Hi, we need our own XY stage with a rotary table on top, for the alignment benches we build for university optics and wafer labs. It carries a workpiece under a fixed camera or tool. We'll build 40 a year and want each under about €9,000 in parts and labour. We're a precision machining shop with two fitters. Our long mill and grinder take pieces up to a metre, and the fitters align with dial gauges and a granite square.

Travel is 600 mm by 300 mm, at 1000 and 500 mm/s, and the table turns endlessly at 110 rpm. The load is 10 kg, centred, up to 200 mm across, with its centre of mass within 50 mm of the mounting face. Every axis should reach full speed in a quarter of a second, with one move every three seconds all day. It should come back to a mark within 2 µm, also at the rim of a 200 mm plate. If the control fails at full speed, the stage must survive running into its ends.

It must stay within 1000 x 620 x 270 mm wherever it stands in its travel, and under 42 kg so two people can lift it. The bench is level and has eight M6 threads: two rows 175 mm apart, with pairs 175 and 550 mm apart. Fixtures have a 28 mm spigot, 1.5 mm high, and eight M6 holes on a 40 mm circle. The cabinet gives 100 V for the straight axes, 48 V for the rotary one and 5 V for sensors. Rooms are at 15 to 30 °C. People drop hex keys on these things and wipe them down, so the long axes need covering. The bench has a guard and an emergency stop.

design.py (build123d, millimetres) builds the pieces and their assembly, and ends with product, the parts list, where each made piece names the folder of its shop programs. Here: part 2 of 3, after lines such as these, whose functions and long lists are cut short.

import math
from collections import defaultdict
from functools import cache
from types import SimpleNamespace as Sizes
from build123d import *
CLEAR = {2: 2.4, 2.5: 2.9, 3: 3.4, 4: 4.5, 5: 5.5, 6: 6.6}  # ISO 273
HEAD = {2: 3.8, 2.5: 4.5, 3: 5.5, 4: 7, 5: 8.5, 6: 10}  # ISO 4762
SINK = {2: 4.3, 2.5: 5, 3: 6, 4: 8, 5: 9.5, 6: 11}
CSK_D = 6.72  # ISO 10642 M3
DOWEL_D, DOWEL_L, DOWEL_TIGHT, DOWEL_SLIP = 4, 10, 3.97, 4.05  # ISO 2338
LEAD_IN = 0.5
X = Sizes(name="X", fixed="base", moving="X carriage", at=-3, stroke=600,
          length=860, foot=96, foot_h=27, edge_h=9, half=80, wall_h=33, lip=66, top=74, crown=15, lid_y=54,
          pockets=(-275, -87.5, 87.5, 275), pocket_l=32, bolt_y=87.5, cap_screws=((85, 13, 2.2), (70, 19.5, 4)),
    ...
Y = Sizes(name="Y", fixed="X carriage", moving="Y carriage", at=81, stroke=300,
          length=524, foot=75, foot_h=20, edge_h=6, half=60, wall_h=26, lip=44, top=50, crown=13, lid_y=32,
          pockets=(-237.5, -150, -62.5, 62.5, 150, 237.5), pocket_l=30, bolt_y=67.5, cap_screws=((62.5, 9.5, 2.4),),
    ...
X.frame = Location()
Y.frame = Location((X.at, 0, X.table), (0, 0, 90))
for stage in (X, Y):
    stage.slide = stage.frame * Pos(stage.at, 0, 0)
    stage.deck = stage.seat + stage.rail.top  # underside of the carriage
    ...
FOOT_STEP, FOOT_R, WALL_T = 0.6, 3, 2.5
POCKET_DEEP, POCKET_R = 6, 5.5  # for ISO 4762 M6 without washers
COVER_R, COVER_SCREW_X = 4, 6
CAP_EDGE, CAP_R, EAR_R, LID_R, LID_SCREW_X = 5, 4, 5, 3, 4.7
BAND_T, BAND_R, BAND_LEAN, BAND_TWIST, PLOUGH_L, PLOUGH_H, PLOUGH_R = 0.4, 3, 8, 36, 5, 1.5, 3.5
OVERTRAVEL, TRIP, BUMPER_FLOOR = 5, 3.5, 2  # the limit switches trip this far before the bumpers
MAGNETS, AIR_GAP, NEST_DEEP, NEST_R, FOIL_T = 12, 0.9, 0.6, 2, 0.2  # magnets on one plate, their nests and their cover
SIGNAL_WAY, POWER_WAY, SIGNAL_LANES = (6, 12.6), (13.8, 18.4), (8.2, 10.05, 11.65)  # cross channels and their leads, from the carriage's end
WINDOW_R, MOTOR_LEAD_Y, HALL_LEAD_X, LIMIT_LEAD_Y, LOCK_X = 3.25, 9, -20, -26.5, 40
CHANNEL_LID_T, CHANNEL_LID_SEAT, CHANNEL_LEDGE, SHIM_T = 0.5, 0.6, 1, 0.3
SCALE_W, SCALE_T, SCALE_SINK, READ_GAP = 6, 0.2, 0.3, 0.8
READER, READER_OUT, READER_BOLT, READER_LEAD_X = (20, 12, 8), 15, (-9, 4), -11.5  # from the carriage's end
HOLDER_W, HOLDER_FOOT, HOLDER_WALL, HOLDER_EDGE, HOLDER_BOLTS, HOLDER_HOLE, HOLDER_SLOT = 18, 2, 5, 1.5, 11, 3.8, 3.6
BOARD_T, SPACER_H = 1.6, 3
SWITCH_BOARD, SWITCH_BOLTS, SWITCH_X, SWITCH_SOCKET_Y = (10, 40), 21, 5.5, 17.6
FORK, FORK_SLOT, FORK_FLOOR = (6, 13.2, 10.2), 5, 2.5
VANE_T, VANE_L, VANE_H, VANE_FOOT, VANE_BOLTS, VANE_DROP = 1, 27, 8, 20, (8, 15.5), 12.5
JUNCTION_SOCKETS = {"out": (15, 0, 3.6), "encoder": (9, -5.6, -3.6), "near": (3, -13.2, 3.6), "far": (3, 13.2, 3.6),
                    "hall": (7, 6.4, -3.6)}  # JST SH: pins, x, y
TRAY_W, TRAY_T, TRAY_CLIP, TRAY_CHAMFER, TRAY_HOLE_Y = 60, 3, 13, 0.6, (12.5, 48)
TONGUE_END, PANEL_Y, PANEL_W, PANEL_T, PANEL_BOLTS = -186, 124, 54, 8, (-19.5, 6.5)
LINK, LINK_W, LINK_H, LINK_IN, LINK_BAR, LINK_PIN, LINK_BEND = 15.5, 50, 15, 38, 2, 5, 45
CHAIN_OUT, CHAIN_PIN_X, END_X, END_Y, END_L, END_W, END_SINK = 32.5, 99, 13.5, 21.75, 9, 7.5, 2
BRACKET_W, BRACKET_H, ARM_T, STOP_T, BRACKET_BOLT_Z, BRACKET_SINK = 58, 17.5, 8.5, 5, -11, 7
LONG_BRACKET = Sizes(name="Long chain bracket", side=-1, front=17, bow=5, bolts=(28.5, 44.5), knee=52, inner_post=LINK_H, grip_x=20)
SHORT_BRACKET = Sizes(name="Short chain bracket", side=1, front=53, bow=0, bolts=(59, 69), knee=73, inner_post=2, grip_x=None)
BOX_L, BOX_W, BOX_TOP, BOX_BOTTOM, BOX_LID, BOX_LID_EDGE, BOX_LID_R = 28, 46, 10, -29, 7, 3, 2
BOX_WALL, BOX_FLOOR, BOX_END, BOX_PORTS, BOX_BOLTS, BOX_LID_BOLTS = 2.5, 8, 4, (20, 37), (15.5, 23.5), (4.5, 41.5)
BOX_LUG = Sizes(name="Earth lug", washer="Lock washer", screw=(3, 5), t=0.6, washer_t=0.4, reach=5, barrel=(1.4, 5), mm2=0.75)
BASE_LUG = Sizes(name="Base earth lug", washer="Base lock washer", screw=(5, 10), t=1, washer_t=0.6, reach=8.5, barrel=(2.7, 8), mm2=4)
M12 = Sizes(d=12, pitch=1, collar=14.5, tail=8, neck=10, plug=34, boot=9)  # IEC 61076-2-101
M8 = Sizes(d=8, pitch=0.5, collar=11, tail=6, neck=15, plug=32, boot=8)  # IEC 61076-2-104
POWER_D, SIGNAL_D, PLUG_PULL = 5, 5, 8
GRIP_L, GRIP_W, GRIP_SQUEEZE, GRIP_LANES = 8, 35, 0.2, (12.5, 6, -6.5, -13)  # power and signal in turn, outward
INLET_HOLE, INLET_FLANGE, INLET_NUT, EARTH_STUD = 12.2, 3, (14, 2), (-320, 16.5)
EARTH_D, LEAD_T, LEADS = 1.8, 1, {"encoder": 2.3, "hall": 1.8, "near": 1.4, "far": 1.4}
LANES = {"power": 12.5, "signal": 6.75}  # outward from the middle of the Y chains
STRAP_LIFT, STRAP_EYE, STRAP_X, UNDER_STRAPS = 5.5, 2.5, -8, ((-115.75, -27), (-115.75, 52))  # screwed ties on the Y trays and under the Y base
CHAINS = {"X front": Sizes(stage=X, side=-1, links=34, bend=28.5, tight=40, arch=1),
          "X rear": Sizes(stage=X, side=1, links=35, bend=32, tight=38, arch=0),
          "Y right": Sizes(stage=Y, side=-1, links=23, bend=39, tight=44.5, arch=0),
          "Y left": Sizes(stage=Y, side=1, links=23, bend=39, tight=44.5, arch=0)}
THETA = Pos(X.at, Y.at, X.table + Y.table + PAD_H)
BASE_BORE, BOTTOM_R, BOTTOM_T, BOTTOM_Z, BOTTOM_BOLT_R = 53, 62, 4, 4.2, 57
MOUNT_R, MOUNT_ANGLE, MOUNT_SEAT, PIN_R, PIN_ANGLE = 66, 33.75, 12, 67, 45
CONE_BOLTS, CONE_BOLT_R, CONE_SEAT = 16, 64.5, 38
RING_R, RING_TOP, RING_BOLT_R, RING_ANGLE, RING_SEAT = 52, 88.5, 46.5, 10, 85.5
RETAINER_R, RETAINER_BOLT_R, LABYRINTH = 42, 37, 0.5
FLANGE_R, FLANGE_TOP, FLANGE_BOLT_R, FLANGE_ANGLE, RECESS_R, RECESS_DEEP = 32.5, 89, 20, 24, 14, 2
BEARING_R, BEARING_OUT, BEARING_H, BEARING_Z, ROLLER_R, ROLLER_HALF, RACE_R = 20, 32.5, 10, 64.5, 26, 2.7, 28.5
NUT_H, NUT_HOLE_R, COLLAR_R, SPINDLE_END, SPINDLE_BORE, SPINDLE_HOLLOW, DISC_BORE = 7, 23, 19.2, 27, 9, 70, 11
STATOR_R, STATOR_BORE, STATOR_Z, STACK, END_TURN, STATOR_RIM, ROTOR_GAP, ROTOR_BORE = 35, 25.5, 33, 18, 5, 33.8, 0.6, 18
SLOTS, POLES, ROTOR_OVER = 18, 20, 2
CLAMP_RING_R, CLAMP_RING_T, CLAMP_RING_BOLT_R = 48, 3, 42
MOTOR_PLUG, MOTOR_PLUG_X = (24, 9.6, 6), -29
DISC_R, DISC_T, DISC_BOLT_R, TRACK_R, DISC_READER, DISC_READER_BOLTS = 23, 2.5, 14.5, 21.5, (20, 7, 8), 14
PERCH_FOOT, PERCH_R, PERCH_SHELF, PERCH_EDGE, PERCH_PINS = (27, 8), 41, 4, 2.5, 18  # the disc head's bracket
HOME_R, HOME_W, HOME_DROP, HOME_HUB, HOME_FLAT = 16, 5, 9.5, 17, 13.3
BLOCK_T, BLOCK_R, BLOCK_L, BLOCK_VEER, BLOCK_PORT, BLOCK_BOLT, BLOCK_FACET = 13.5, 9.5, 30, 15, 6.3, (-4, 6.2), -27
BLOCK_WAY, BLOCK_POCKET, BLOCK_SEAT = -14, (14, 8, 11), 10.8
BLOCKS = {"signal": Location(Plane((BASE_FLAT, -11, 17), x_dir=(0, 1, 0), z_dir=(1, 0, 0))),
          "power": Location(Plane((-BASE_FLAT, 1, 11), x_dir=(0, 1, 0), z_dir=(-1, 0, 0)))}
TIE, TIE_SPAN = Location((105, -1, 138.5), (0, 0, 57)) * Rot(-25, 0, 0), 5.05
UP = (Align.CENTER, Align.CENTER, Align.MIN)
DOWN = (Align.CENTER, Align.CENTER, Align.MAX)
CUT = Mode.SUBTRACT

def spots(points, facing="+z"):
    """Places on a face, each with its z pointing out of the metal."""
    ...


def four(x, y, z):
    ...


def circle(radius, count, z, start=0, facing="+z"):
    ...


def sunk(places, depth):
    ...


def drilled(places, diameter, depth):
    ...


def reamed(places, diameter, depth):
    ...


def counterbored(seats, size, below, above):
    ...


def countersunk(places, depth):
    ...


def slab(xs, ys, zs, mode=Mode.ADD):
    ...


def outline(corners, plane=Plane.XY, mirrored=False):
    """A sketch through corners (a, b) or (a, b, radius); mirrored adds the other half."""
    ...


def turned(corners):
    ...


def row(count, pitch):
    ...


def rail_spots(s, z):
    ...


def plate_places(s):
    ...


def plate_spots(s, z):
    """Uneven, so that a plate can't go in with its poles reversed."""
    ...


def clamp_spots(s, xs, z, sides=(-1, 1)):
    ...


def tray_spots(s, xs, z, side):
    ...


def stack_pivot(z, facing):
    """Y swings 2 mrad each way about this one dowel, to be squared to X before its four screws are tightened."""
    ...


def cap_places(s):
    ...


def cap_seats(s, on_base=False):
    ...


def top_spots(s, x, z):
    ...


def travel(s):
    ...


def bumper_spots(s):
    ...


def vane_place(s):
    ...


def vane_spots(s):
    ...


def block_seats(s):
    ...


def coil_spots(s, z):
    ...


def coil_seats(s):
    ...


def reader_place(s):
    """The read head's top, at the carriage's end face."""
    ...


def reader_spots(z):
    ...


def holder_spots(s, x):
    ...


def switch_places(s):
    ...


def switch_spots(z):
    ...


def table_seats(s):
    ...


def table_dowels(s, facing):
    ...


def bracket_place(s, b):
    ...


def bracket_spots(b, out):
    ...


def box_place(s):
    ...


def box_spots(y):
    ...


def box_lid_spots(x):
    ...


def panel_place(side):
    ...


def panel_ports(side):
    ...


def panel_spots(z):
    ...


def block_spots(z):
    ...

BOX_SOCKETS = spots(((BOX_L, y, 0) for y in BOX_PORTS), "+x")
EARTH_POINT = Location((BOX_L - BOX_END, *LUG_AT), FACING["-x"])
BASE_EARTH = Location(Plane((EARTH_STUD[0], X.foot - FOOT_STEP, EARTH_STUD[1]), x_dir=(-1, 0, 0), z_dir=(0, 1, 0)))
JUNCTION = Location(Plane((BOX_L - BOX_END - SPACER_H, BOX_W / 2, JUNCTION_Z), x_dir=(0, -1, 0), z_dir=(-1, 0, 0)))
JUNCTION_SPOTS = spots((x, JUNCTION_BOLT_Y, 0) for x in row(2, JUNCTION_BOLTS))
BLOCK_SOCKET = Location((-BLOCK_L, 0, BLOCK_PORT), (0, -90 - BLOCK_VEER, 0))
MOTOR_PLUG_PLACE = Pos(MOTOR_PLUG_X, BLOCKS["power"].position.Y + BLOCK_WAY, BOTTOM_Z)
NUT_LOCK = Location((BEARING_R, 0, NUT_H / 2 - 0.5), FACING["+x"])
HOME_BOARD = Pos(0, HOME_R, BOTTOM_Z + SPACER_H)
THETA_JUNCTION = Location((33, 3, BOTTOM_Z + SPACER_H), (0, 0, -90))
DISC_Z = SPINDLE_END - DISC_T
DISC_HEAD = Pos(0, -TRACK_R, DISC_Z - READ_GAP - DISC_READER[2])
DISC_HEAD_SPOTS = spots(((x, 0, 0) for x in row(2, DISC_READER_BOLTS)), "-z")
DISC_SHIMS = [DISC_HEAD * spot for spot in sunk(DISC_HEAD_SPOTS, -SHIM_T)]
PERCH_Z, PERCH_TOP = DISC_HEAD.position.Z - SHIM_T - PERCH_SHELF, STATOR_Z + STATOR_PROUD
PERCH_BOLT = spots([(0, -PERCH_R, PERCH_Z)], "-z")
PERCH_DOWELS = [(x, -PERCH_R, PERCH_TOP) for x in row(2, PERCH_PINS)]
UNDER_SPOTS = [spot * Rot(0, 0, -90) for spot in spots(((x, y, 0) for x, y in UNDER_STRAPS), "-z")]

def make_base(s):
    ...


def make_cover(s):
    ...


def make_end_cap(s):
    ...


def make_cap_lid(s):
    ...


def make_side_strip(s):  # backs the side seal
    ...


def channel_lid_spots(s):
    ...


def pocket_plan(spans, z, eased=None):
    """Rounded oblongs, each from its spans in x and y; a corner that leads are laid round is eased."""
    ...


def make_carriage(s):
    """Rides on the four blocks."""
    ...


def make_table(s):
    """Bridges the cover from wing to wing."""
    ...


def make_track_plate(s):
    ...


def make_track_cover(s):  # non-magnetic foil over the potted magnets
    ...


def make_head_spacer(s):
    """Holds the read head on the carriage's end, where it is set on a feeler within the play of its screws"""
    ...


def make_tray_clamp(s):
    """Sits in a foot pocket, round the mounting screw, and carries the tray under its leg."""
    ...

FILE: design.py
def make_disc_head_bracket():
    """Dowelled to the housing that carries the bearing, so the head is gauged and set with the disc in view, and stays set"""
    with BuildPart() as bracket:
        with BuildSketch(Plane.XY.offset(PERCH_Z)):
            with Locations((0, -PERCH_R)):
                RectangleRounded(*PERCH_FOOT, WINDOW_R)
        extrude(amount=PERCH_TOP - PERCH_Z)
        across, (edge, tip) = row(2, PERCH_FOOT[0]), (y - TRACK_R for y in row(2, DISC_READER[1]))
        extrude(pocket_plan([(across, (-PERCH_R - PERCH_FOOT[1] / 2, tip))], PERCH_Z), PERCH_SHELF + PERCH_EDGE)
        slab(across, (edge, tip), (PERCH_Z + PERCH_SHELF, PERCH_TOP), CUT)  # the step sets the head on the track's radius
        drilled(sunk(DISC_SHIMS, -PERCH_SHELF), CLEAR[2.5], PERCH_SHELF)
        drilled(PERCH_BOLT, CLEAR[4], PERCH_TOP - PERCH_Z)
        reamed(spots(PERCH_DOWELS), DOWEL_SLIP, DOWEL_L / 2 + 1)
    return bracket.part


def make_bottom_cover():
    with BuildPart() as cover:
        with Locations((0, 0, BOTTOM_Z)):
            Cylinder(BOTTOM_R, BOTTOM_T, align=DOWN)
        countersunk(circle(BOTTOM_BOLT_R, 4, BOTTOM_Z - BOTTOM_T, 0, "-z"), BOTTOM_T)
        drilled([HOME_BOARD * spot for spot in switch_spots(-SPACER_H)], 2.5, BOTTOM_T)
        drilled([THETA_JUNCTION * spot for spot in sunk(JUNCTION_SPOTS, SPACER_H)], 2.5, BOTTOM_T)
    return cover.part


def make_home_vane():
    t, out = VANE_T, HOME_R + VANE_T / 2
    with BuildPart() as vane:
        Cylinder(HOME_HUB, t, align=DOWN)
        slab((HOME_FLAT, HOME_HUB), row(2, 2 * HOME_HUB), (-t, 0), CUT)
        extrude(outline([(0, 0), (0, -t), (out - t, -t, t), (out - t, -HOME_DROP), (out, -HOME_DROP), (out, 0, 2 * t)], Plane.XZ),
                HOME_W / 2, both=True)
        Hole(SPINDLE_BORE)
        drilled(circle(DISC_BOLT_R, 4, 0, 45), CLEAR[2.5], t)
    return vane.part


def make_connector_block():
    with BuildPart() as block:
        with BuildSketch():
            SlotCenterPoint((-BLOCK_L, 0), (0, 0), 2 * BLOCK_R)
        extrude(amount=BLOCK_T)
        split(bisect_by=Plane(BLOCK_SOCKET), keep=Keep.BOTTOM)
        split(bisect_by=Plane(Location((BLOCK_FACET, 0, BLOCK_T), (0, -BLOCK_VEER, 0))), keep=Keep.BOTTOM)
        with BuildSketch():
            with Locations((BLOCK_WAY - 2, 0)):
                RectangleRounded(*BLOCK_POCKET[:2], 3.5)
        extrude(amount=BLOCK_POCKET[2], mode=CUT)
        drilled([BLOCK_SOCKET], M8.d, M8.tail + 1)  # M8 x 0.5
        drilled([BLOCK_SOCKET], M8.d - 0.5, M8.tail + 4)
        counterbored(block_spots(BLOCK_SEAT), 2, BLOCK_T, BLOCK_T)
    return block.part


# ---------------------------------------------------------------- bought pieces
def make_screw(size, length):
    with BuildPart() as screw:
        r, tip = HEAD[size] / 2, 0.12 * size
        turned([(0, -length), (size / 2 - tip, -length), (size / 2, tip - length), (size / 2, 0), (r, 0), (r, 0.9 * size),
                (r - 0.1 * size, size), (0, size)])
        with BuildSketch(Plane.XY.offset(size)):
            RegularPolygon(0.4 * size, 6, major_radius=False)
        extrude(amount=-0.55 * size, mode=CUT)
    return screw.part


def make_countersunk_screw(length):
    with BuildPart() as screw:
        turned([(0, -length), (1.2, -length), (1.5, 0.3 - length), (1.5, 1.5 - CSK_D / 2), (CSK_D / 2, 0), (0, 0)])
        with BuildSketch():
            RegularPolygon(1, 6, major_radius=False)
        extrude(amount=-1.3, mode=CUT)
    return screw.part


def make_dowel():
    with BuildPart() as dowel:
        Cylinder(DOWEL_D / 2, DOWEL_L, align=UP)
        chamfer(dowel.edges().filter_by(GeomType.CIRCLE), 0.4)
    return dowel.part


def make_board_spacer():
    with BuildPart() as spacer:
        Cylinder(2.5, SPACER_H, align=UP)
        Hole(1.35)
    return spacer.part


def make_earth_lug(e):
    size = e.screw[0]
    with BuildPart() as lug:
        Cylinder(size, e.t, align=UP)
        slab((0, e.reach), row(2, 0.8 * size), (0, e.t))
        Hole(0.53 * size)
        with Locations((e.reach, 0)):  # crimp barrel
            Cylinder(*e.barrel, align=UP)
    return lug.part


def make_lock_washer(e):
    size = e.screw[0]
    with BuildPart() as washer:
        Cylinder(size, e.washer_t, align=UP)
        Hole(0.53 * size)
        with PolarLocations(size, 8):
            Box(size / 2, size / 4, e.washer_t, align=UP, mode=CUT)
    return washer.part


def band_section(s, side, x, lean):
    """The seal stands on the base's wall; its lip leans outward by this angle."""
    back, root = s.half - WALL_T, s.ceiling - BAND_R
    lip = s.lip - root + 0.05 - math.radians(lean) * (BAND_R - BAND_T / 2)

    def at(radius, angle, along=0):
        cos, sin = math.cos(math.radians(angle)), math.sin(math.radians(angle))
        return side * (back + BAND_R - radius * cos + along * sin), root + radius * sin + along * cos

    radii = BAND_R, BAND_R - BAND_T
    with BuildSketch(Plane.YZ.offset(x), mode=Mode.PRIVATE) as section:
        with BuildLine():
            for radius in radii:
                ThreePointArc(at(radius, 0), at(radius, lean / 2), at(radius, lean))
            for angle, along in ((0, s.wall_h - root), (lean, lip)):
                Polyline(at(radii[0], angle), at(radii[0], angle, along), at(radii[1], angle, along), at(radii[1], angle))
        make_face()
    return section.sketch


def make_side_seal(s, side):
    """Closes the side up to the cover. The carriage's web lays its lip down in passing, and it springs up behind."""
    steps = [(s.car + BAND_TWIST * k / 3, 90 - (90 - BAND_LEAN) * k / 3) for k in range(4)]
    rows = [(s.at + end * x, lean) for end in (-1, 1) for x, lean in steps] + [(x, BAND_LEAN) for x in row(2, s.length - 0.2)]
    with BuildPart() as seal:
        loft([band_section(s, side, x, lean) for x, lean in sorted(rows)], ruled=True)
    return seal.part


def rail_section(r, play):
    w, n, h = r.w / 2 + play, r.waist / 2 + play, r.h
    return outline([(w, -play), (w, h * 0.45), (n, h * 0.58), (n, h * 0.68), (w, h * 0.8), (w, h * 0.95 + play), (w - h * 0.05, h + play)],
                   Plane.YZ, True)


def make_rail(r):
    with BuildPart() as rail:
        extrude(rail_section(r, 0), r.length / 2, both=True)
        with Locations(*((x, 0, r.h) for x in row(r.holes, r.pitch))):
            CounterBoreHole(r.hole / 2, r.head / 2, r.sink)
    return rail.part


def make_ball_block(r):
    with BuildPart() as block:
        with Locations((0, 0, r.gap)):
            Box(r.steel_l, r.block_w, r.top - r.gap, align=UP)
        chamfer(block.edges().filter_by(Axis.X).group_by(Axis.Z)[-1], r.top * 0.02)
        with Locations((0, 0, r.gap)):  # ball returns and wipers
            Box(r.block_l, r.block_w * 0.97, (r.top - r.gap) * 0.95, align=UP)
        extrude(rail_section(r, 0.15), r.block_l, both=True, mode=CUT)
        drilled(four(r.bolts[0] / 2, r.bolts[1] / 2, r.top), r.screw, r.deep)
    return block.part


def make_magnet(m):
    with BuildPart() as magnet:
        Box(*m.magnet, align=UP)
    return magnet.part


def tooth_tip(s):
    return s.floor + s.motor.plate_t - NEST_DEEP + s.motor.magnet[2] + AIR_GAP


def make_motor_core(s):
    m = s.motor
    pitch, across = m.length / m.coils, row(2, m.magnet[1])
    with BuildPart() as core:
        slab(row(2, m.length), across, (s.deck - m.yoke, s.deck))
        for x in row(m.coils, pitch):
            slab((x - pitch / 4, x + pitch / 4), across, (tooth_tip(s), s.deck))
        drilled(coil_spots(s, s.deck), s.rail.screw, m.yoke - 0.8)
    return core.part


def make_motor_coils(s):
    m = s.motor
    pitch, low, high = m.length / m.coils, tooth_tip(s) + 0.5, s.deck - m.yoke
    with BuildPart() as coils:
        with BuildSketch(Plane.XY.offset(low)):
            Rectangle(m.length - pitch, m.magnet[1])  # potting between the coils
            with GridLocations(pitch, 0, m.coils, 1):
                RectangleRounded(pitch - 0.6, m.magnet[1] + 2 * m.end_turn, 5)
                Rectangle(pitch / 2, m.magnet[1], mode=CUT)
        extrude(amount=high - low)
        slab((POWER_WAY[0] - 0.7 - s.car, 2 - m.length / 2), (MOTOR_LEAD_Y - 3.5, MOTOR_LEAD_Y + 3.5), (high - 6, high - 0.5))  # cable outlet
        slab((HALL_LEAD_X - 12, HALL_LEAD_X + 12), (-m.magnet[1] / 2 - 1, s.lane - 3), (low, high))  # Hall sensors
    return coils.part


def make_scale(s):
    with BuildPart() as tape:
        Box(s.stroke + 40, SCALE_W, SCALE_T, align=UP)
    return tape.part


def make_read_head():
    middle = READER[0] / 2 - READER_OUT
    with BuildPart() as head:
        with Locations((middle, 0)):
            Box(*READER, align=DOWN)
        chamfer(head.edges().filter_by(Axis.Z), 1)
        drilled(reader_spots(0), 2, 4)
        slab((middle - 4, middle + 4), (-3, 3), (-READER[2], 0.4 - READER[2]), CUT)  # window
    return head.part


def make_bumper(b):
    hole, bore, r = CLEAR[b.screw[0]] / 2, SINK[b.screw[0]] / 2, b.d / 2
    with BuildPart() as bumper:
        turned([(hole, 0), (r - 1.5, 0), (r, b.h / 2, r), (r - 1.5, b.h), (bore, b.h), (bore, BUMPER_FLOOR), (hole, BUMPER_FLOOR)])
    return bumper.part


def make_shim_ring():  # changed for rings of 0.1 to 0.5 until a feeler of 0.8 passes between head and disc
    with BuildPart() as ring:
        Cylinder(3, SHIM_T, align=UP)
        Hole(1.52)
    return ring.part


def make_set_screw():
    with BuildPart() as screw:
        turned([(0, 0), (0.7, 0), (0.7, 0.7), (1.2, 0.7), (1.5, 1), (1.5, 4.7), (1.2, 5), (0, 5)])
        with BuildSketch(Plane.XY.offset(5)):
            RegularPolygon(0.75, 6, major_radius=False)
        extrude(amount=-1.8, mode=CUT)
    return screw.part


def make_motor_plug():
    with BuildPart() as plug:
        Box(*MOTOR_PLUG, align=UP)
        slab(row(2, 10), (0, MOTOR_PLUG[1] / 2 + 2), (2, 5))  # latch
    return plug.part


def make_fork_sensor():
    with BuildPart() as fork:
        Box(*FORK, align=UP)
        slab(row(2, FORK[0]), row(2, FORK_SLOT), (FORK_FLOOR, FORK[2]), CUT)
    return fork.part


def make_board_connector(pins, upright=True):
    with BuildPart() as connector:
        if upright:
            Box(pins + 2, 2.9, 4.3, align=UP)
            slab(row(2, pins + 1), (-1.2, 1.2), (4.3, 6.3))
        else:
            Box(pins + 2, 4.3, 2.9, align=UP)
            slab(row(2, pins + 1), (2, 4), (0.3, 2.7))
    return connector.part


def make_socket(c):
    with BuildPart() as socket:
        r = c.d / 2
        turned([(0, 2 - c.tail), (r - 1.5, 2 - c.tail), (r - 1.5, -c.tail), (r, -c.tail), (r, c.neck), (r - 1, c.neck), (r - 1, c.neck - 6), (0, c.neck - 6)])
        with BuildSketch():
            Circle(c.collar / 2)
            RegularPolygon(c.collar / 2 - 0.6, 6, major_radius=False, mode=Mode.INTERSECT)
        extrude(amount=3)
        slab((r - 1.6, r - 0.5), (-0.5, 0.5), (c.neck - 6, c.neck - 1))  # key
    return socket.part


def make_inlet():
    """Goes through the panel from behind, with its cable on."""
    r, back, front = M12.d / 2, -PANEL_T, M12.neck + INLET_NUT[1]
    with BuildPart() as inlet:
        turned([(0, back - INLET_FLANGE), (M12.collar / 2, back - INLET_FLANGE), (M12.collar / 2, back), (r, back), (r, front),
                (r - 1, front), (r - 1, front - 6), (0, front - 6)])
        slab((r - 1.6, r - 0.5), (-0.5, 0.5), (front - 6, front - 1))  # key
    return inlet.part


def make_panel_nut():
    with BuildPart() as nut:
        with BuildSketch():
            RegularPolygon(INLET_NUT[0] / 2, 6, major_radius=False)
            Circle(M12.d / 2, mode=CUT)
        extrude(amount=INLET_NUT[1])
    return nut.part


def make_coupling_nut(c):
    with BuildPart() as nut:
        r = c.collar / 2
        turned([(c.d / 2, -5), (r - 0.6, -5), (r, -4.4), (r, 2.4), (r - 0.6, 3), (c.d / 2, 3)])
        with Locations((0, 0, -1)):
            with PolarLocations(r, 16):  # grip flutes
                Box(0.6, 0.8, 5, mode=CUT)
    return nut.part


def make_plug(c):
    with BuildPart() as plug:
        r = c.collar / 2
        turned([(0, 0), (c.d / 2, 0), (c.d / 2, 3), (r, 3), (r, c.plug - 9, 1), (c.boot / 2 + 0.5, c.plug - 7), (c.boot / 2, c.plug), (0, c.plug)])
        with Locations((0, 0, 6)):
            with PolarLocations(r, 8):  # grip flutes
                Box(0.6, 1.2, c.plug - 19, align=UP, mode=CUT)
    return plug.part


def outer_cheek(reach):
    """The eye of a link at its pivot, with its neck toward +x."""
    with BuildSketch(Plane.XZ.offset(-LINK_W / 2)) as cheek:
        RegularPolygon(LINK_H / 2, 8, rotation=22.5)
        Rectangle(reach, 5.6, align=(Align.MIN, Align.CENTER))
        Circle(LINK_PIN / 2 + 0.1, mode=CUT)
    extrude(cheek.sketch, 2.9, dir=(0, -1, 0))


def inner_cheek(x, reach):
    """The pin of a link at x, with its neck toward -x."""
    with BuildSketch(Plane.XZ.offset(-LINK_IN / 2)) as cheek:
        with Locations((x, 0)):
            Circle(5)
            Rectangle(reach, 7.6, align=(Align.MAX, Align.CENTER))  # stops the bend
    extrude(cheek.sketch, 2.9, dir=(0, 1, 0))
    with Locations(*spots([(x, LINK_IN / 2, 0)], "+y")):
        Cylinder(LINK_PIN / 2, (LINK_W - LINK_IN) / 2 - 0.6, align=UP)


def make_chain_link():
    inner, high = LINK_IN / 2, LINK_H / 2
    with BuildPart() as link:
        outer_cheek(7)
        inner_cheek(LINK, LINK - 5.4)
        slab((5.4, 7), (inner, inner + 4), (-high, high))
        for z in (-1, 1):  # cross bars with their clips
            slab((3.5, 7.5), (0, inner), (z * high, z * (high - LINK_BAR)))
            slab((0, 9), (inner, LINK_W / 2), (z * high, z * (high - LINK_BAR)))
        mirror(about=Plane.XZ)
    return link.part


def make_chain_end(way):
    """One side of a mounting bracket: with a pin (way -1) or with an eye (way 1)."""
    with BuildPart() as end:
        if way < 0:
            inner_cheek(0, END_X - 4)
        else:
            outer_cheek(END_X - 4)
        with Locations((way * END_X, END_Y, 0)):
            Box(END_L, END_W, LINK_H)
        for z, facing in ((1, "+z"), (-1, "-z")):
            counterbored(spots([(way * END_X, END_Y, z * (LINK_H / 2 - END_SINK))], facing), 3, LINK_H, END_SINK)
    return end.part


def make_cable_tie():
    with BuildPart() as tie:
        with BuildSketch(Plane.YZ):
            with Locations((0, TIE_SPAN / 2)):
                SlotCenterToCenter(TIE_SPAN, POWER_D + 2, rotation=90)
                SlotCenterToCenter(TIE_SPAN, POWER_D - GRIP_SQUEEZE, rotation=90, mode=CUT)
        extrude(amount=1.25, both=True)
        slab(row(2, 4.7), (POWER_D / 2 + 0.2, POWER_D / 2 + 3.8), (1, 6))
    return tie.part


def make_screwed_tie():
    """Stands on its head, with the screw's eye at the origin and a pair of cables along x"""
    inner, outer = LANES["signal"] - SIGNAL_D / 2, LANES["power"] + POWER_D / 2
    with BuildPart() as tie:
        with BuildSketch(Plane.YZ):
            with Locations(((inner + outer) / 2, STRAP_LIFT)):
                SlotOverall(outer - inner + 2, POWER_D + 2)
                SlotOverall(outer - inner - GRIP_SQUEEZE, POWER_D - GRIP_SQUEEZE, mode=CUT)
        extrude(amount=1.25, both=True)
        slab(row(2, 4.7), (0, LANES["power"]), (0, STRAP_EYE))
        Cylinder(3.5, STRAP_EYE, align=UP)
        Hole(CLEAR[3] / 2)
    return tie.part


def make_bearing_outer_ring():
    r, h, mid = ROLLER_R + 0.25, ROLLER_HALF, BEARING_H / 2
    with BuildPart() as ring:
        turned([(r, 0), (BEARING_OUT, 0), (BEARING_OUT, BEARING_H), (r, BEARING_H), (r, mid + h), (r + h, mid), (r, mid - h)])
        chamfer(ring.edges().filter_by(GeomType.CIRCLE).group_by(SortBy.RADIUS)[-1], LEAD_IN)
    return ring.part


def make_bearing_inner_ring():
    r, h, mid = ROLLER_R - 0.25, ROLLER_HALF, BEARING_H / 2
    with BuildPart() as ring:
        turned([(BEARING_R, 0), (r, 0), (r, mid - h), (ROLLER_R, mid - h), (ROLLER_R + h, mid), (ROLLER_R, mid + h), (r, mid + h),
                (r, BEARING_H), (BEARING_R, BEARING_H)])
        chamfer(ring.edges().filter_by(GeomType.CIRCLE).group_by(SortBy.RADIUS)[0], LEAD_IN)
    return ring.part


def stator_slots(mode):
    with PolarLocations(STATOR_BORE + 4.4, SLOTS):
        Box(5.6, 5, STACK, align=UP, mode=mode)


def make_stator():
    with BuildPart() as stack:
        Cylinder(STATOR_R, STACK, align=UP)
        chamfer(stack.edges().filter_by(GeomType.CIRCLE), 0.3)
        Hole(STATOR_BORE)
        with PolarLocations(STATOR_BORE, SLOTS):
            Box(3.6, 1.2, STACK, align=UP, mode=CUT)
        stator_slots(CUT)
    return stack.part


def make_stator_windings():
    outer, inner = STATOR_R - 2, STATOR_BORE + 1.3
    with BuildPart() as windings:
        turned([(inner, 0), (inner, -END_TURN, 1.5), (outer, -END_TURN, 1.5), (outer, 0)])
        with Locations((0, 0, -END_TURN)):
            with PolarLocations((outer + inner) / 2, SLOTS):
                Box(outer - inner + 2, 1, END_TURN * 1.5, mode=CUT)
        mirror(about=Plane.XY.offset(STACK / 2))
        stator_slots(Mode.ADD)
    return windings.part


def make_rotor():
    outer, high = STATOR_BORE - ROTOR_GAP, STACK + 2 * ROTOR_OVER
    with BuildPart() as rotor:
        turned([(ROTOR_BORE, 0), (outer, 0), (outer, high), (ROTOR_BORE + 0.3, high), (ROTOR_BORE, high - 0.3)])
        with PolarLocations(outer, POLES):  # gaps between the magnets
            Box(6, 0.5, high, align=UP, mode=CUT)
    return rotor.part


def make_code_disc():
    with BuildPart() as disc:
        Cylinder(DISC_R, DISC_T, align=UP)
        Hole(DISC_BORE)
        drilled(circle(DISC_BOLT_R, 4, DISC_T, 45), CLEAR[2.5], DISC_T)
    return disc.part


def make_disc_head():
    with BuildPart() as head:
        Box(*DISC_READER, align=UP)
        drilled(DISC_HEAD_SPOTS, 2.5, 5)
        slab((-3, 3), (-1.5, 1.5), (DISC_READER[2] - 0.3, DISC_READER[2]), CUT)  # window
    return head.part


# ---------------------------------------------------------------- how a chain lies
def chain_ends(c, moved=0):
    s = c.stage
    return (s.chain_x, s.tray_z + TRAY_T + LINK_H / 2), (s.at + moved - s.car + CHAIN_PIN_X, s.chain_z)


def chain_pins(c, headings):
    pins = [chain_ends(c)[0]]
    for angle in map(math.radians, headings):
        pins.append((pins[-1][0] + LINK * math.cos(angle), pins[-1][1] + LINK * math.sin(angle)))
    return pins


@cache
def chain_headings(name, moved=0):
    """Each link's heading: flat on the tray, round the loop, then in a shallow arch back to the carriage."""
    c = CHAINS[name]
    (x0, _), (x1, z1) = chain_ends(c, moved)
    bend = c.bend + (c.tight - c.bend) * (max(moved, 0) / travel(c.stage)[1]) ** 2  # the loop tightens as the upper run ends
    arch = c.arch * (1 - abs(moved) / (c.stage.stroke / 2)) ** 2

    def headings(start, last):
        return [min(max((k - start) * bend, 0), last - arch * (c.links - 1 - k)) for k in range(c.links)]

    def miss(start, last):
        return complex(*chain_pins(c, headings(start, last))[-1]) - complex(x1, z1)

    start, last, small = (c.links - 180 / bend + (x1 - x0) / LINK) / 2, 184, 1e-4
    for _ in range(25):
        off = miss(start, last)
        a, b = (miss(start + small, last) - off) / small, (miss(start, last + small) - off) / small
        area = (a.conjugate() * b).imag
        start, last = start - (off.conjugate() * b).imag / area, last - (a.conjugate() * off).imag / area
    return headings(start, last)


def chain_bends(name, moved=0):
    headings = chain_headings(name, moved)
    return [b - a for a, b in zip([0, *headings], headings)]


def link_places(name):
    c, headings = CHAINS[name], chain_headings(name)
    y = c.side * (c.stage.wing + CHAIN_OUT)
    return [c.stage.frame * Location((x, y, z), (0, -angle, 0)) for (x, z), angle in zip(chain_pins(c, headings), [*headings, 180])]


# ---------------------------------------------------------------- places, in the order of assembly
PLACES, BODIES, JOINS, ORDER, SCREWS, CHAIN_JOINTS, LOOPS = defaultdict(list), defaultdict(list), [], [], {}, [], []


def xyz(vector):
    return [round(v, 4) + 0.0 for v in vector]


def aimed(place, way=(0, 0, 1)):
    return (place * Pos(*way)).position - place.position


def placed(name, body, places):
    first = len(PLACES[name])
    PLACES[name] += places
    names = [f"{name}-{k + 1}" for k in range(first, len(PLACES[name]))]
    BODIES[body] += names
    return names

class Bench:
    """Puts copies on one body, in one frame, and notes the steps, each with the same further words."""

    def __init__(self, body, frame, steps=None, **words):
        self.body, self.frame, self.steps, self.words = body, frame, [] if steps is None else steps, words

    def step(self, names, way, far):
        self.steps.append({"put": names, "from": xyz(aimed(self.frame, way)), "travel": far, **self.words})

    def put(self, name, places=(Location(),), way=(0, 0, 1), far=100, join=None):
        names = placed(name, self.body, [self.frame * place for place in places])
        self.step(names, way, far)
        if join:
            JOINS.extend([copy, *join] for copy in names)
        return names

    def unit(self, parts, place, way=None, far=40):
        names = [placed(part, self.body, [self.frame * place])[0] for part in parts]
        self.step(names, way or aimed(place), far)
        return names

    def screws(self, size, length, seats, flush=False, grade=None):
        name = f"{'Countersunk screw' if flush else 'Screw'} M{size}x{length}"
        SCREWS[name] = {"bought": f"{'ISO10642' if flush else 'ISO4762'} M{size}x{length}", "finish": "stainless steel"}
        if grade:
            SCREWS[name] = {"bought": f"{SCREWS[name]['bought']} {grade}", "finish": "zinc flake steel"}
        self.put(name, seats, aimed(seats[0]), length + 25)

    def dowels(self, holes, piece):
        self.put("Dowel", sunk(holes, DOWEL_L / 2), aimed(holes[0]), 20, join=(piece, "press"))

    def fit(self, name, group, way=(0, 0, 1), far=100):
        self.steps.append({"group": name, "steps": group.steps})
        self.step([f"@{name}"], way, far)


def fit_switch_board(bench, place, name):
    group = Bench(bench.body, bench.frame * place)
    board, = group.put("Switch board")
    group.put("Fork sensor", [Pos(0, 0, BOARD_T)], join=(board, "solder"))
    group.put("Side connector 3", [Pos(0, SWITCH_SOCKET_Y, BOARD_T)], join=(board, "solder"))
    bench.put("Board spacer", [place * spot for spot in switch_spots(-SPACER_H)], aimed(place))
    bench.fit(name, group, aimed(place))
    bench.screws(2.5, 8, [place * spot for spot in switch_spots(BOARD_T)])


def fit_junction_board(bench, place, name):
    group = Bench(bench.body, bench.frame * place)
    board, = group.put("Junction board")
    for pins, x, y in JUNCTION_SOCKETS.values():
        group.put(f"Top connector {pins}", [Pos(x, y, BOARD_T)], join=(board, "solder"))
    bench.put("Board spacer", [place * spot for spot in sunk(JUNCTION_SPOTS, SPACER_H)], aimed(place))
    bench.fit(f"{name} junction board", group, aimed(place))
    bench.screws(2.5, 8, [place * spot for spot in sunk(JUNCTION_SPOTS, -BOARD_T)])


def fit_earth_lug(bench, place, e):
    bench.unit([e.washer], place)
    bench.unit([e.name], place * Pos(0, 0, e.washer_t))
    bench.screws(*e.screw, [place * Pos(0, 0, e.washer_t + e.t)])


def fit_connector_box(s, moving):
    box = Bench(s.moving, s.slide * box_place(s))
    box.put("Connector box")
    for kind, port in zip(("signal", "power"), BOX_SOCKETS):
        box.put(f"M12 {kind} socket", [port], (1, 0, 0), 20)
    fit_earth_lug(box, EARTH_POINT, BOX_LUG)
    fit_junction_board(box, JUNCTION, s.name)
    moving.fit(f"{s.name} connector box", box, (0, 1, 0))
    fitted = Bench(s.moving, box.frame, ORDER)
    fitted.screws(4, 55, box_spots(BOX_W))
    fitted.put("Box lid", way=(-1, 0, 0), far=20)  # once the carriage's leads are plugged in
    fitted.screws(3, 8, box_lid_spots(-1.5))


def fit_box_plugs(s):
    for kind, port in zip(("signal", "power"), BOX_SOCKETS):
        place = s.slide * box_place(s) * port * Pos(0, 0, M12.neck)
        ORDER.append({"put": [placed(f"M12 {kind} {part}", s.moving, [place])[0] for part in ("plug", "nut")],
                      "path": [xyz(aimed(place) * PLUG_PULL), [0, 0, LINK_H + 1]]})


def fit_tray(name):
    s, side = CHAINS[name].stage, CHAINS[name].side
    tray, fixed = Bench(s.fixed, s.frame), Bench(s.fixed, s.frame, ORDER)
    tray.put(f"{name} tray")
    tray.put(f"{s.name} tray clamp", [Location((x, 0, 0), (0, 0, 90 - 90 * side)) for x in s.clamps])
    tray.screws(3, 8, tray_spots(s, s.clamps, s.tray_z, side), flush=True)
    if s is X:
        panel = panel_place(side)
        tray.put(f"{name} panel", [panel])
        tray.screws(3, 8, [panel * spot for spot in panel_spots(-TRAY_T)], flush=True)
        for kind, port in zip(("theta", "signal", "power", "signal") if side < 0 else ("signal", "power"), panel_ports(side)):
            tray.put(f"M12 {kind} inlet", [panel * port], (1, 0, 0), 30)
            tray.put("Panel nut", [panel * port], (-1, 0, 0), 20)
    fixed.fit(f"{name} tray", tray)
    fixed.screws(3, 12, clamp_spots(s, s.clamps, s.foot_h, [side]), flush=True)


def fit_chain(name):
    c, places = CHAINS[name], link_places(name)
    s, body, axis = c.stage, c.stage.fixed, xyz(aimed(c.stage.frame, (0, -1, 0)))
    for piece, on, place, way, length in (("Chain end pin", s.fixed, places[0], -1, 16), ("Chain end eye", s.moving, places[-1] * Rot(180, 0, 0), 1, 20)):
        end = Bench(on, place, ORDER)
        end.put(piece, [Location(), Rot(180, 0, 0)], far=20)
        end.screws(3, length, spots((way * END_X, y, LINK_H / 2 - END_SINK) for y in (-END_Y, END_Y)))
    for k, (place, bend) in enumerate(zip(places, chain_bends(name)), 1):
        link = f"{name} link {k}"
        ORDER.append({"put": placed("Chain link", link, [place]), "in_place": "opened"})  # each link snaps onto the last, its cheeks springing over the pins
        CHAIN_JOINTS.append({"name": link, "type": "hinge", "on": body, "moves": link, "at": xyz(place.position), "axis": axis,
                             "range": [round(-bend - 0.1, 2), round(LINK_BEND - bend, 2)], "limp": True})
        body = link
    LOOPS.append({"between": [body, s.moving], "at": xyz(places[-1].position), "axis": axis})


def fit_strain_reliefs():
    """Closed last, with all cables laid. The cables that start at a connector box are held there by their screwed plugs."""
    front, rear, right, left = map(link_places, CHAINS)
    ahead = X.slide * bracket_place(X, LONG_BRACKET) * Pos(LONG_BRACKET.grip_x, -CHAIN_OUT, LINK_H / 2)  # clear of the Y base
    for body, place, length in ((X.fixed, front[0] * Pos(-END_X, 0, 0) * Rot(0, 0, 180), 16), (X.fixed, rear[0] * Pos(-END_X, 0, 0), 16),
                                (X.moving, ahead * Rot(0, 0, 180), 20)):
        for flip in (0, 180):  # from the chain's open end
            ORDER.append({"put": placed("Cable clamp", body, [place * Rot(0, flip, 0)]),
                          "path": [[0, 0, LINK_H / 2], [-2 * END_L, 0, 0], xyz(aimed(place, (0, TRAY_W, 0)))]})
        Bench(body, place, ORDER).screws(3, length, spots([(0, 0, LINK_H / 2 - END_SINK)]))
    seat = Pos(STRAP_X, 0, -LINK_H / 2)
    arm = Y.slide * bracket_place(Y, LONG_BRACKET) * Pos(CHAIN_PIN_X - END_X, -CHAIN_OUT, 0)
    for body, place in ((Y.moving, arm * Rot(0, 0, 180)), (Y.fixed, right[0] * seat * Rot(0, 0, 180)), (Y.fixed, left[0] * seat)):
        fit_screwed_tie(Bench(body, Location(), ORDER), place)


def fit_screwed_tie(bench, place):
    bench.unit(["Screwed tie"], place)
    bench.screws(3, 6, sunk([place], -STRAP_EYE))


def fit_tracks(s, bench, places):
    m = s.motor
    for place in places:
        track = Bench(s.fixed, s.frame * place)
        plate, = track.put(f"{s.name} track plate")
        magnets = track.put(f"{s.name} magnet", spots((x, 0, m.plate_t - NEST_DEEP) for x in row(MAGNETS, m.pole)), far=20, join=(plate, "glue"))
        foil, = track.put(f"{s.name} track cover", [Pos(0, 0, m.plate_t - NEST_DEEP + m.magnet[2])], far=20)
        JOINS.extend([foil, magnet, "glue"] for magnet in magnets)
        bench.fit(plate.replace("track plate-", "magnet track "), track)
    bench.screws(s.rail.screw, m.screw_l, [place * spot for place in places for spot in plate_spots(s, m.plate_t)])


def build_stage(s):
    n, r = s.name, s.rail
    fixed, moving = Bench(s.fixed, s.frame, ORDER), Bench(s.moving, s.slide, ORDER)
    chains = [name for name, c in CHAINS.items() if c.stage is s]
    if s is X:
        base, = fixed.put("X base")
        fit_earth_lug(fixed, BASE_EARTH, BASE_LUG)
    else:
        bed = Bench(s.fixed, s.frame)
        base, = bed.put("Y base")
        for spot in UNDER_SPOTS:
            fit_screwed_tie(bed, spot)
        fixed.dowels(stack_pivot(0, "+z"), "X table-1")
        fixed.fit("Y base", bed)
        fixed.screws(6, 25, four(s.clamps[1], s.bolt_y, s.foot_h - POCKET_DEEP))
    for name in chains:
        fit_tray(name)
    fixed.put(f"{n} scale", [Pos(READER[0] / 2 - READER_OUT - s.car, s.head_y, s.seat - SCALE_SINK)], join=(base, "glue"))
    fixed.put(f"{n} rail", spots((0, side * s.rail_y, s.seat) for side in (-1, 1)))
    fixed.screws(r.screw, r.screw_l, rail_spots(s, s.seat + r.h - r.sink))
    for end in (-1, 1):
        moving.put(f"{n} ball block", spots((end * s.block_x, side * s.rail_y, s.seat) for side in (-1, 1)), (end, 0, 0), r.length)
    beneath = [place for place in plate_places(s) if abs(place.position.X - s.at) < s.car + MAGNETS * s.motor.pole / 2]
    fit_tracks(s, fixed, [place for place in plate_places(s) if place not in beneath])
    for name in chains:
        side = Bench(s.fixed, s.frame)
        strip, = side.put(f"{n} side strip", [Rot(0, 0, 90 - 90 * CHAINS[name].side)], join=(base, "glue"))
        side.put(f"{name} seal", way=(0, CHAINS[name].side, 0), far=20, join=(strip, "glue"))
        fixed.fit(f"{name} side", side)

    carriage = Bench(s.moving, s.slide)
    saddle, = carriage.put(f"{n} carriage")
    carriage.dowels(table_dowels(s, "+z"), saddle)
    carriage.unit([f"{n} motor core", f"{n} motor coils"], Location(), (0, 0, -1))
    carriage.screws(r.screw, s.block_screw + 2, coil_seats(s))
    for k, place in enumerate(switch_places(s), 1):
        fit_switch_board(carriage, place, f"{n} limit switch {k}")
    # The carriage goes on over the bare bed, is pushed to its shoulders and screwed down; then it rolls aside for the last tracks.
    moving.fit(f"{n} carriage", carriage)
    moving.screws(r.screw, s.block_screw, block_seats(s))
    rolled = xyz(aimed(s.frame, (travel(s)[0], 0, 0)))
    fit_tracks(s, Bench(s.fixed, s.frame, ORDER, aside={copy: rolled for copy in BODIES[s.moving]}), beneath)
    reader = Bench(s.moving, s.slide * reader_place(s))
    reader.put(f"{n} head spacer")
    reader.put("Read head", way=(0, 0, -1))
    reader.screws(2, 5, reader_spots(HOLDER_FOOT))
    moving.fit(f"{n} read head", reader, (-1, 0, 0), 30)
    moving.screws(3, 10, [reader_place(s) * spot for spot in holder_spots(s, -HOLDER_WALL)])
    moving.put(f"{n} channel lid")
    moving.screws(2.5, 5, sunk(channel_lid_spots(s), -CHANNEL_LID_T))

    for k, place in enumerate(cap_places(s), 1):
        cap = Bench(s.fixed, s.frame * place)
        cap.put(f"{n} end cap")
        cap.put("Limit vane", [vane_place(s)], (-1, 0, 0))
        cap.screws(3, 6, sunk(vane_spots(s), -VANE_T))
        cap.put(f"{n} bumper", bumper_spots(s), (-1, 0, 0))
        cap.screws(*s.bumper.screw, sunk(bumper_spots(s), -BUMPER_FLOOR))
        fixed.fit(f"{n} end cap {k}", cap, aimed(place, (1, 0, 0)))
        fixed.screws(5, s.cap_screw_l, [place * seat for seat in cap_seats(s)], grade=s.cap_screw_grade)
    fixed.put(f"{n} cap lid", cap_places(s))
    fixed.put(f"{n} cover")
    seats = [cap * spot for cap in cap_places(s) for x in (LID_SCREW_X, -COVER_SCREW_X) for spot in top_spots(s, x, s.top)]
    fixed.screws(3, 2 * (s.top - s.lip), seats, flush=True)

    fit_connector_box(s, moving)
    for b in (LONG_BRACKET, SHORT_BRACKET):
        moving.put(b.name, [bracket_place(s, b)], (1, 0, 0), 2 * s.car)
        moving.screws(4, 60, [bracket_place(s, b) * seat for seat in bracket_spots(b, BRACKET_W - BRACKET_SINK)])
    moving.put(f"{n} table")
    moving.screws(*s.table_screw, table_seats(s))
    for name in chains:
        fit_chain(name)
    fit_box_plugs(s)


def build_theta():
    below = (0, 0, -1)
    table, base, bottom, head = Bench(Y.moving, THETA, ORDER), Bench(Y.moving, THETA), Bench(Y.moving, THETA), Bench(Y.moving, THETA)
    cover, = bottom.put("Bottom cover")
    bottom.put("Motor plug", [MOTOR_PLUG_PLACE], join=(cover, "glue"))
    fit_switch_board(bottom, HOME_BOARD, "home switch")
    fit_junction_board(bottom, THETA_JUNCTION, "theta")
    base.put("Theta base")
    base.fit("bottom cover", bottom, below)
    base.screws(3, 8, circle(BOTTOM_BOLT_R, 4, BOTTOM_Z - BOTTOM_T, 0, "-z"), flush=True)
    for kind, block in BLOCKS.items():
        port = Bench(Y.moving, THETA * block)
        port.put("Connector block")
        port.unit([f"M8 {kind} socket"], BLOCK_SOCKET)
        port.unit([f"M8 {kind} plug", f"M8 {kind} nut"], BLOCK_SOCKET * Pos(0, 0, M8.neck))
        base.fit(f"{kind} connector", port, aimed(block))
        base.screws(2, 14, [block * seat for seat in block_spots(BLOCK_SEAT)])
    table.dowels(circle(PIN_R, 2, 0, PIN_ANGLE), "Y table-1")
    table.fit("theta base", base)
    table.screws(5, 20, circle(MOUNT_R, 4, MOUNT_SEAT, MOUNT_ANGLE))

    spindle = Bench("theta spindle", THETA * Rot(0, 0, FLANGE_ANGLE))
    shaft, = spindle.put("Spindle")
    Bench(Y.moving, THETA, spindle.steps).put("Bearing cap", way=below)
    bearing = [THETA * Pos(0, 0, BEARING_Z)]
    spindle.step(placed("Bearing inner ring", spindle.body, bearing) + placed("Bearing outer ring", Y.moving, bearing), below, 100)
    spindle.put("Bearing nut", [Pos(0, 0, BEARING_Z - NUT_H)], below)
    spindle.unit(["Set screw"], Pos(0, 0, BEARING_Z - NUT_H) * NUT_LOCK)
    spindle.put("Rotor", [Pos(0, 0, STATOR_Z - ROTOR_OVER)], below, join=(shaft, "glue"))
    head.put("Cone housing")
    head.unit(["Stator", "Stator windings"], Pos(0, 0, STATOR_Z), below)
    head.put("Stator ring", [Pos(0, 0, STATOR_Z - CLAMP_RING_T)], below)
    head.screws(3, 8, circle(CLAMP_RING_BOLT_R, 6, STATOR_Z - CLAMP_RING_T, 0, "-z"))
    head.put("Top ring")
    head.screws(2.5, 20, circle(RING_BOLT_R, 8, RING_SEAT, RING_ANGLE))
    head.fit("spindle", spindle)
    head.screws(2.5, 12, circle(RETAINER_BOLT_R, 4, RING_SEAT, 45))
    end = Bench(spindle.body, spindle.frame, head.steps)
    end.put("Code disc", [Pos(0, 0, DISC_Z)], below)
    end.put("Home vane", [Pos(0, 0, DISC_Z)], below)
    end.screws(2.5, 8, circle(DISC_BOLT_R, 4, DISC_Z - VANE_T, 45, "-z"))
    reader = Bench(Y.moving, THETA)
    reader.put("Disc head bracket")
    reader.put("Shim ring", sunk(DISC_SHIMS, SHIM_T))
    reader.put("Disc head", [DISC_HEAD])
    reader.screws(2.5, 8, sunk(DISC_SHIMS, -PERCH_SHELF))
    head.dowels(spots(PERCH_DOWELS, "-z"), "Cone housing-1")
    head.fit("disc head", reader, below)
    head.screws(4, 30, PERCH_BOLT)
    table.fit("theta head", head)
    table.screws(4, 16, circle(CONE_BOLT_R, CONE_BOLTS, CONE_SEAT))


build_stage(X)
build_stage(Y)
build_theta()
fit_strain_reliefs()
ORDER.append({"put": placed("Cable tie", Y.moving, [TIE]), "in_place": "tied"})

# ---------------------------------------------------------------- cables
TURQUOISE, BLACK, EARTH = "#4fb6c9 plastic", "black plastic", "green-yellow plastic"
KINDS = {"power": (POWER_D, TURQUOISE), "signal": (SIGNAL_D, BLACK)}
# Free spans round the front of the table, up to the cable tie.
THETA_SPANS = {"power": [(-60, -11, 159), (-46, -27, 158), (-27, -39, 156), (-3, -47, 153), (31, -50, 148), (62, -42, 143), (88, -23, 140)],
               "signal": [(62, -21, 164), (68, -34, 159), (81, -35, 151), (92, -21, 146)]}
# Corners of the spans from the Y chains, under the Y base, into the front X chain; and each cable's lane in that chain.
# The rotary table's pair bears up against the Y base and is tied to it twice, clear of the chain below.
UNDER_SPANS = {("Y right", "power"): (GRIP_LANES[0], [(119, -85, 95.5), (102, -110, 94), (83, -120, 83.7), (58, -120, 83.7), (36, -109, 81.5),
                                                      (-75, -109, 81.5), (-108, -105, 92), (-113, -143.5, 62)]),
               ("Y right", "signal"): (GRIP_LANES[1], [(113.25, -83, 95.5), (98, -105, 94), (81, -114, 84.4), (60, -114, 84.4), (38, -103.25, 81.5),
                                                       (-63, -103.25, 81.5), (-96, -103, 80), (-112, -137, 62)]),
               ("Y left", "power"): (GRIP_LANES[2], [(-125, -96, 95.5), (-118, -124.5, 62)]),
               ("Y left", "signal"): (GRIP_LANES[3], [(-119.25, -95, 95.5), (-100, -118, 62)])}
BEND = 3.25  # least bend radius, in diameters
ROUNDER = {"power": 1.3, "signal": 1}  # outside the chains, the power cables lie in wider bends


def passing(body, place, point=(0, 0, 0), way=(0, 0, 1)):
    return [body, xyz((place * Pos(*point)).position), xyz(aimed(place, way).normalized())]


def bends_at(body, frame, corners, d):
    """The round bends at the inner corners of a run of straights."""
    points, through = [Vector(*corner) for corner in corners], []
    ways = [(b - a).normalized() for a, b in zip(points, points[1:])]
    for corner, before, after in zip(points[1:], ways, ways[1:]):
        reach = BEND * d * math.tan(math.radians(before.get_angle(after)) / 2)
        through += [passing(body, frame, corner - before * reach, before), passing(body, frame, corner + after * reach, after)]
    return through


def lead(body, frame, corners, d, finish="grey plastic"):
    """A lead of several cores in one sheath; d is the thickness of a flat one."""
    through = bends_at(body, frame, corners, d)
    first, last = (passing(body, frame, corners[k])[:2] + [through[k][2]] for k in (0, -1))
    return {"d": d, "finish": finish, "through": [first, *through, last]}


def phases(body, frame, corners, d):
    """A motor's three cores, laid up together."""
    line, cores = lead(body, frame, corners, 1.6 * d)["through"], []
    for k, colour in enumerate(("brown", "black", "grey")):
        before, through = Vector(line[0][2]), []
        out = Plane((0, 0, 0), z_dir=before).x_dir.rotate(Axis((0, 0, 0), before), 120 * k) * 0.6 * d
        for _, point, way in line:
            after = Vector(way)
            out -= (before + after) * out.dot(after) / (1 + before.dot(after))
            through.append([body, xyz(Vector(point) + out), way])
            before = after
        cores.append({"d": d, "finish": f"{colour} plastic", "through": through})
    return cores


def through_chain(name, lane, entry=None):
    """From the moving end to the fixed end, easing over from the lane of entry."""
    c, places = CHAINS[name], link_places(name)
    entry = lane if entry is None else entry
    through = [passing(c.stage.moving, places[-1], (END_X / 2, c.side * entry, 0), (-1, 0, 0))]
    for k in range(c.links):
        turn = math.pi * min(k / 4, 1)
        y, drift = entry + (lane - entry) * (1 - math.cos(turn)) / 2, (lane - entry) * math.pi * math.sin(turn) / (8 * LINK)
        through.append(passing(f"{name} link {c.links - k}", places[-k - 2], (LINK / 2, c.side * y, 0), (-1, c.side * drift, 0)))
    x, z = (-1, 0) if c.stage is X else (STRAP_X, STRAP_LIFT - LINK_H / 2)
    return [*through, passing(c.stage.fixed, places[0], (x, c.side * lane, z), (-1, 0, 0))]


def from_box(name, kind, lane):
    s, port = CHAINS[name].stage, BOX_SOCKETS[kind == "power"]
    return [passing(s.moving, s.slide * box_place(s) * port, (0, 0, M12.neck + M12.plug)),
            *through_chain(name, lane, port.position.Y - CHAIN_OUT)]


def from_theta(kind):
    start = passing(Y.moving, THETA * BLOCKS[kind] * BLOCK_SOCKET, (0, 0, M8.neck + M8.plug))
    above = TIE_SPAN * (kind == "signal")
    tie = passing(Y.moving, TIE, (0, 0, above), (1, 0, 0))
    points = [Vector(*point) for point in (start[1], *THETA_SPANS[kind], tie[1])]
    span = [[Y.moving, xyz(b), xyz(((b - a).normalized() + (c - b).normalized()).normalized())] for a, b, c in zip(points, points[1:], points[2:])]
    chain = through_chain("Y right", LANES[kind])
    x, y, z = chain[0][1]
    strap = [x, y - END_X / 2, z + STRAP_LIFT - LINK_H / 2]
    return [start, *span, tie, [Y.moving, [x, y - 65, z + above / 2], [0, 1, 0]], [Y.moving, strap, [0, 1, 0]], *chain[1:]]


def to_panel(kind, through, side, port):
    end = passing(X.fixed, panel_place(side) * panel_ports(side)[port], (0, 0, -PANEL_T - INLET_FLANGE))
    (x0, *lane), (x1, *hole) = through[-1][1], end[1]
    d, finish = KINDS[kind]
    fan = bends_at(X.fixed, Location(), [(x0, *lane), (x0 - 24, *lane), (x1 + 8, *hole), (x1, *hole)], ROUNDER[kind] * d)
    return {"d": d, "finish": finish, "through": [*through, *fan, end]}


def outer_cables():
    cables = [to_panel(kind, from_box("X rear", kind, GRIP_LANES[1 - port]), 1, port) for port, kind in enumerate(("signal", "power"))]
    for port, ((name, kind), (lane, corners)) in enumerate(UNDER_SPANS.items()):
        upper, lower = from_theta(kind) if name == "Y right" else from_box(name, kind, LANES[kind]), through_chain("X front", lane)
        under = bends_at(X.moving, Location(), [upper[-1][1], *corners, lower[0][1]], ROUNDER[kind] * KINDS[kind][0])
        cables.append(to_panel(kind, upper + under + lower, -1, port))
    return cables


def junction_plugs(place):
    return {name: (place * Pos(x, y, BOARD_T + 6.3)).position for name, (_, x, y) in JUNCTION_SOCKETS.items()}


def carriage_leads(s):
    z, box, coil = (s.channel + s.roof - CHANNEL_LID_SEAT) / 2, box_place(s), s.deck - s.motor.yoke
    plug, board, head = junction_plugs(box * JUNCTION), s.deck - SPACER_H - BOARD_T - 1.5, (reader_place(s) * Pos(READER_LEAD_X, 0, 0)).position
    signal, power = ((box * port * Pos(0, 0, 2 - M12.tail)).position for port in BOX_SOCKETS)
    mouth, switch = -SWITCH_SOCKET_Y - 4, s.car - SWITCH_X
    far, near = sorted((z + dz for dz in row(2, LEADS["near"] + 0.2)), key=lambda level: abs(level - plug["far"].Z))
    motor, encoder, limits, hall = (x - s.car for x in (sum(POWER_WAY) / 2, *SIGNAL_LANES))

    def into_box(x, level, end, straight=2):
        return [(x, s.wing + BOX_WALL + straight, level), (x, end.Y, end.Z), end]

    cable = [(motor, MOTOR_LEAD_Y, coil - 0.5), (motor, MOTOR_LEAD_Y, z), (motor, s.wing + 3.5, z), (motor, s.wing + 16, power.Z),
             (motor, power.Y, power.Z), power]
    lug = (box * EARTH_POINT * Pos(BOX_LUG.reach, 0, BOX_LUG.washer_t + BOX_LUG.barrel[1])).position
    earth = [(power.X, power.Y, lug.Z), (lug.X - 6, power.Y, lug.Z), (lug.X - 6, lug.Y, lug.Z), lug]
    runs = {"encoder": [head, (head.X, head.Y, z), (encoder, head.Y, z), *into_box(encoder, z, plug["encoder"])],
            "hall": [(HALL_LEAD_X, s.lane, coil), (HALL_LEAD_X, s.lane, z), (hall, s.lane, z), *into_box(hall, z, plug["hall"], 4)],
            "near": [(-switch, mouth, board), (-switch, LIMIT_LEAD_Y, board), (encoder - 1, LIMIT_LEAD_Y, near), (limits, 0, near),
                     *into_box(limits, near, plug["near"])],
            "far": [(switch, mouth, board), (switch, LIMIT_LEAD_Y, board), (switch, LIMIT_LEAD_Y, far), (switch - 6, s.lane - 1.7, far),
                    (limits, s.lane - 1.7, far), *into_box(limits, far, plug["far"])]}
    out = [plug["out"], plug["out"] - (3.5, 0, 0), (plug["out"].X - 3.5, signal.Y, signal.Z - 3.5), signal - (0, 0, 3.5)]
    return [lead(s.moving, s.slide, cable, s.motor.cable, TURQUOISE), lead(s.moving, s.slide, earth, EARTH_D, EARTH),
            *(lead(s.moving, s.slide, corners, LEADS[name]) for name, corners in runs.items()), lead(s.moving, s.slide, out, LEAD_T)]


def theta_leads():
    def into_block(kind, x, up=0):
        block = BLOCKS[kind]
        way = (block * Pos(BLOCK_WAY, up, BLOCK_PORT + 2.7)).position
        return [(x, way.Y, way.Z), way, (block * BLOCK_SOCKET * Pos(0, up, 2 - M8.tail)).position]

    power, z, low = into_block("power", -50), STATOR_Z - 4, BOTTOM_Z + 3.5
    outer, inner = (MOTOR_PLUG_X + x for x in row(2, MOTOR_PLUG[0]))
    y, home = power[0][1], (HOME_BOARD * Pos(0, SWITCH_SOCKET_Y + 4, BOARD_T + 1.5)).position
    loop = [(2.5 - STATOR_R, 5, z), (-42, 5, z), (-42, 5, low), (-20, 5, low), (inner + 7, -3, low), (inner + 7, y, low), (inner, y, low)]
    tail = [(outer, y, low), (outer - 3, y, low), *power]
    plug, head = junction_plugs(THETA_JUNCTION), (DISC_HEAD * Pos(-DISC_READER[0] / 2, 0, 4)).position

    def down_to(name, over):
        return [plug[name] + (0, 0, over), plug[name]]

    runs = {"encoder": [head, (-31, head.Y, head.Z), (-31, 36, head.Z), (plug["encoder"].X, 36, head.Z + 2), *down_to("encoder", 8.5)],
            "hall": [(-22, -20, STATOR_Z - END_TURN), (-22, -28, 16), (-22, -32, low), (plug["hall"].X, -32, low), plug["hall"] + (0, -13, 6.5), *down_to("hall", 6.5)],
            "near": [home, (0, 43, home.Z), (22, 43, home.Z), *down_to("near", 7)]}
    out = [*reversed(down_to("out", 5)), (40, -18, 17), *into_block("signal", 40, -1.5)]
    return [*phases(Y.moving, THETA, loop, LEAD_T), *phases(Y.moving, THETA, tail, LEAD_T),  # the loops let the cone lift off
            *(lead(Y.moving, THETA, corners, LEADS[name]) for name, corners in runs.items()), lead(Y.moving, THETA, out, LEAD_T)]


CABLES = [*outer_cables(), *carriage_leads(X), *carriage_leads(Y), *theta_leads()]


def show(sites):
    steps, here, pose = [], (0, 0, 0), {}
    for site in sites:
        count = 4 * round(math.dist(here[:2], site[:2]) / 27)
        for k in range(1, count + 1):
            share = (1 - math.cos(math.pi * k / count)) / 2
            move = {axis: round(a + (b - a) * share, 2) for axis, a, b in zip("XY", here, site)}
            for name, c in CHAINS.items():
                bends = zip(chain_bends(name, move[c.stage.name]), chain_bends(name))
                move |= {f"{name} link {n}": round(now - drawn, 3) for n, (now, drawn) in enumerate(bends, 1)}
            steps.append({"move": {joint: value for joint, value in move.items() if pose.get(joint) != value}, "seconds": 0.025, "steady": True})
            pose = move
        steps.append({"move": {"theta": site[2]}, "seconds": 0.8})
        here = site
    return steps


def copies(name, piece):
    return [place * piece for place in PLACES[name]]


if __name__ == "__main__":
    assembly = Compound(children=[
        *copies("X base", make_base(X)),  # X base
        *copies("X cover", make_cover(X)),  # X cover
        *copies("X end cap", make_end_cap(X)),  # X end cap
        *copies("X cap lid", make_cap_lid(X)),  # X cap lid
        *copies("X side strip", make_side_strip(X)),  # X side strip
        *copies("X front seal", make_side_seal(X, -1)),  # X front seal
        *copies("X rear seal", make_side_seal(X, 1)),  # X rear seal
        *copies("X carriage", make_carriage(X)),  # X carriage
        *copies("X table", make_table(X)),  # X table
        *copies("X track plate", make_track_plate(X)),  # X track plate
        *copies("X track cover", make_track_cover(X)),  # X track cover
        *copies("X head spacer", make_head_spacer(X)),  # X head spacer
        *copies("X tray clamp", make_tray_clamp(X)),  # X tray clamp
        *copies("X motor core", make_motor_core(X)),  # X motor core
        *copies("X motor coils", make_motor_coils(X)),  # X motor coils
        *copies("X scale", make_scale(X)),  # X scale
        *copies("X rail", make_rail(X.rail)),  # X rail
        *copies("X ball block", make_ball_block(X.rail)),  # X ball block
        *copies("X magnet", make_magnet(X.motor)),  # X magnet
        *copies("Y base", make_base(Y)),  # Y base
        *copies("Y cover", make_cover(Y)),  # Y cover
        *copies("Y end cap", make_end_cap(Y)),  # Y end cap
        *copies("Y cap lid", make_cap_lid(Y)),  # Y cap lid
        *copies("Y side strip", make_side_strip(Y)),  # Y side strip
        *copies("Y right seal", make_side_seal(Y, -1)),  # Y right seal
        *copies("Y left seal", make_side_seal(Y, 1)),  # Y left seal
        *copies("Y carriage", make_carriage(Y)),  # Y carriage
        *copies("Y table", make_table(Y)),  # Y table
        *copies("Y track plate", make_track_plate(Y)),  # Y track plate
        *copies("Y track cover", make_track_cover(Y)),  # Y track cover
        *copies("Y head spacer", make_head_spacer(Y)),  # Y head spacer
        *copies("Y tray clamp", make_tray_clamp(Y)),  # Y tray clamp
        *copies("Y motor core", make_motor_core(Y)),  # Y motor core
        *copies("Y motor coils", make_motor_coils(Y)),  # Y motor coils
        *copies("Y scale", make_scale(Y)),  # Y scale
        *copies("Y rail", make_rail(Y.rail)),  # Y rail
        *copies("Y ball block", make_ball_block(Y.rail)),  # Y ball block
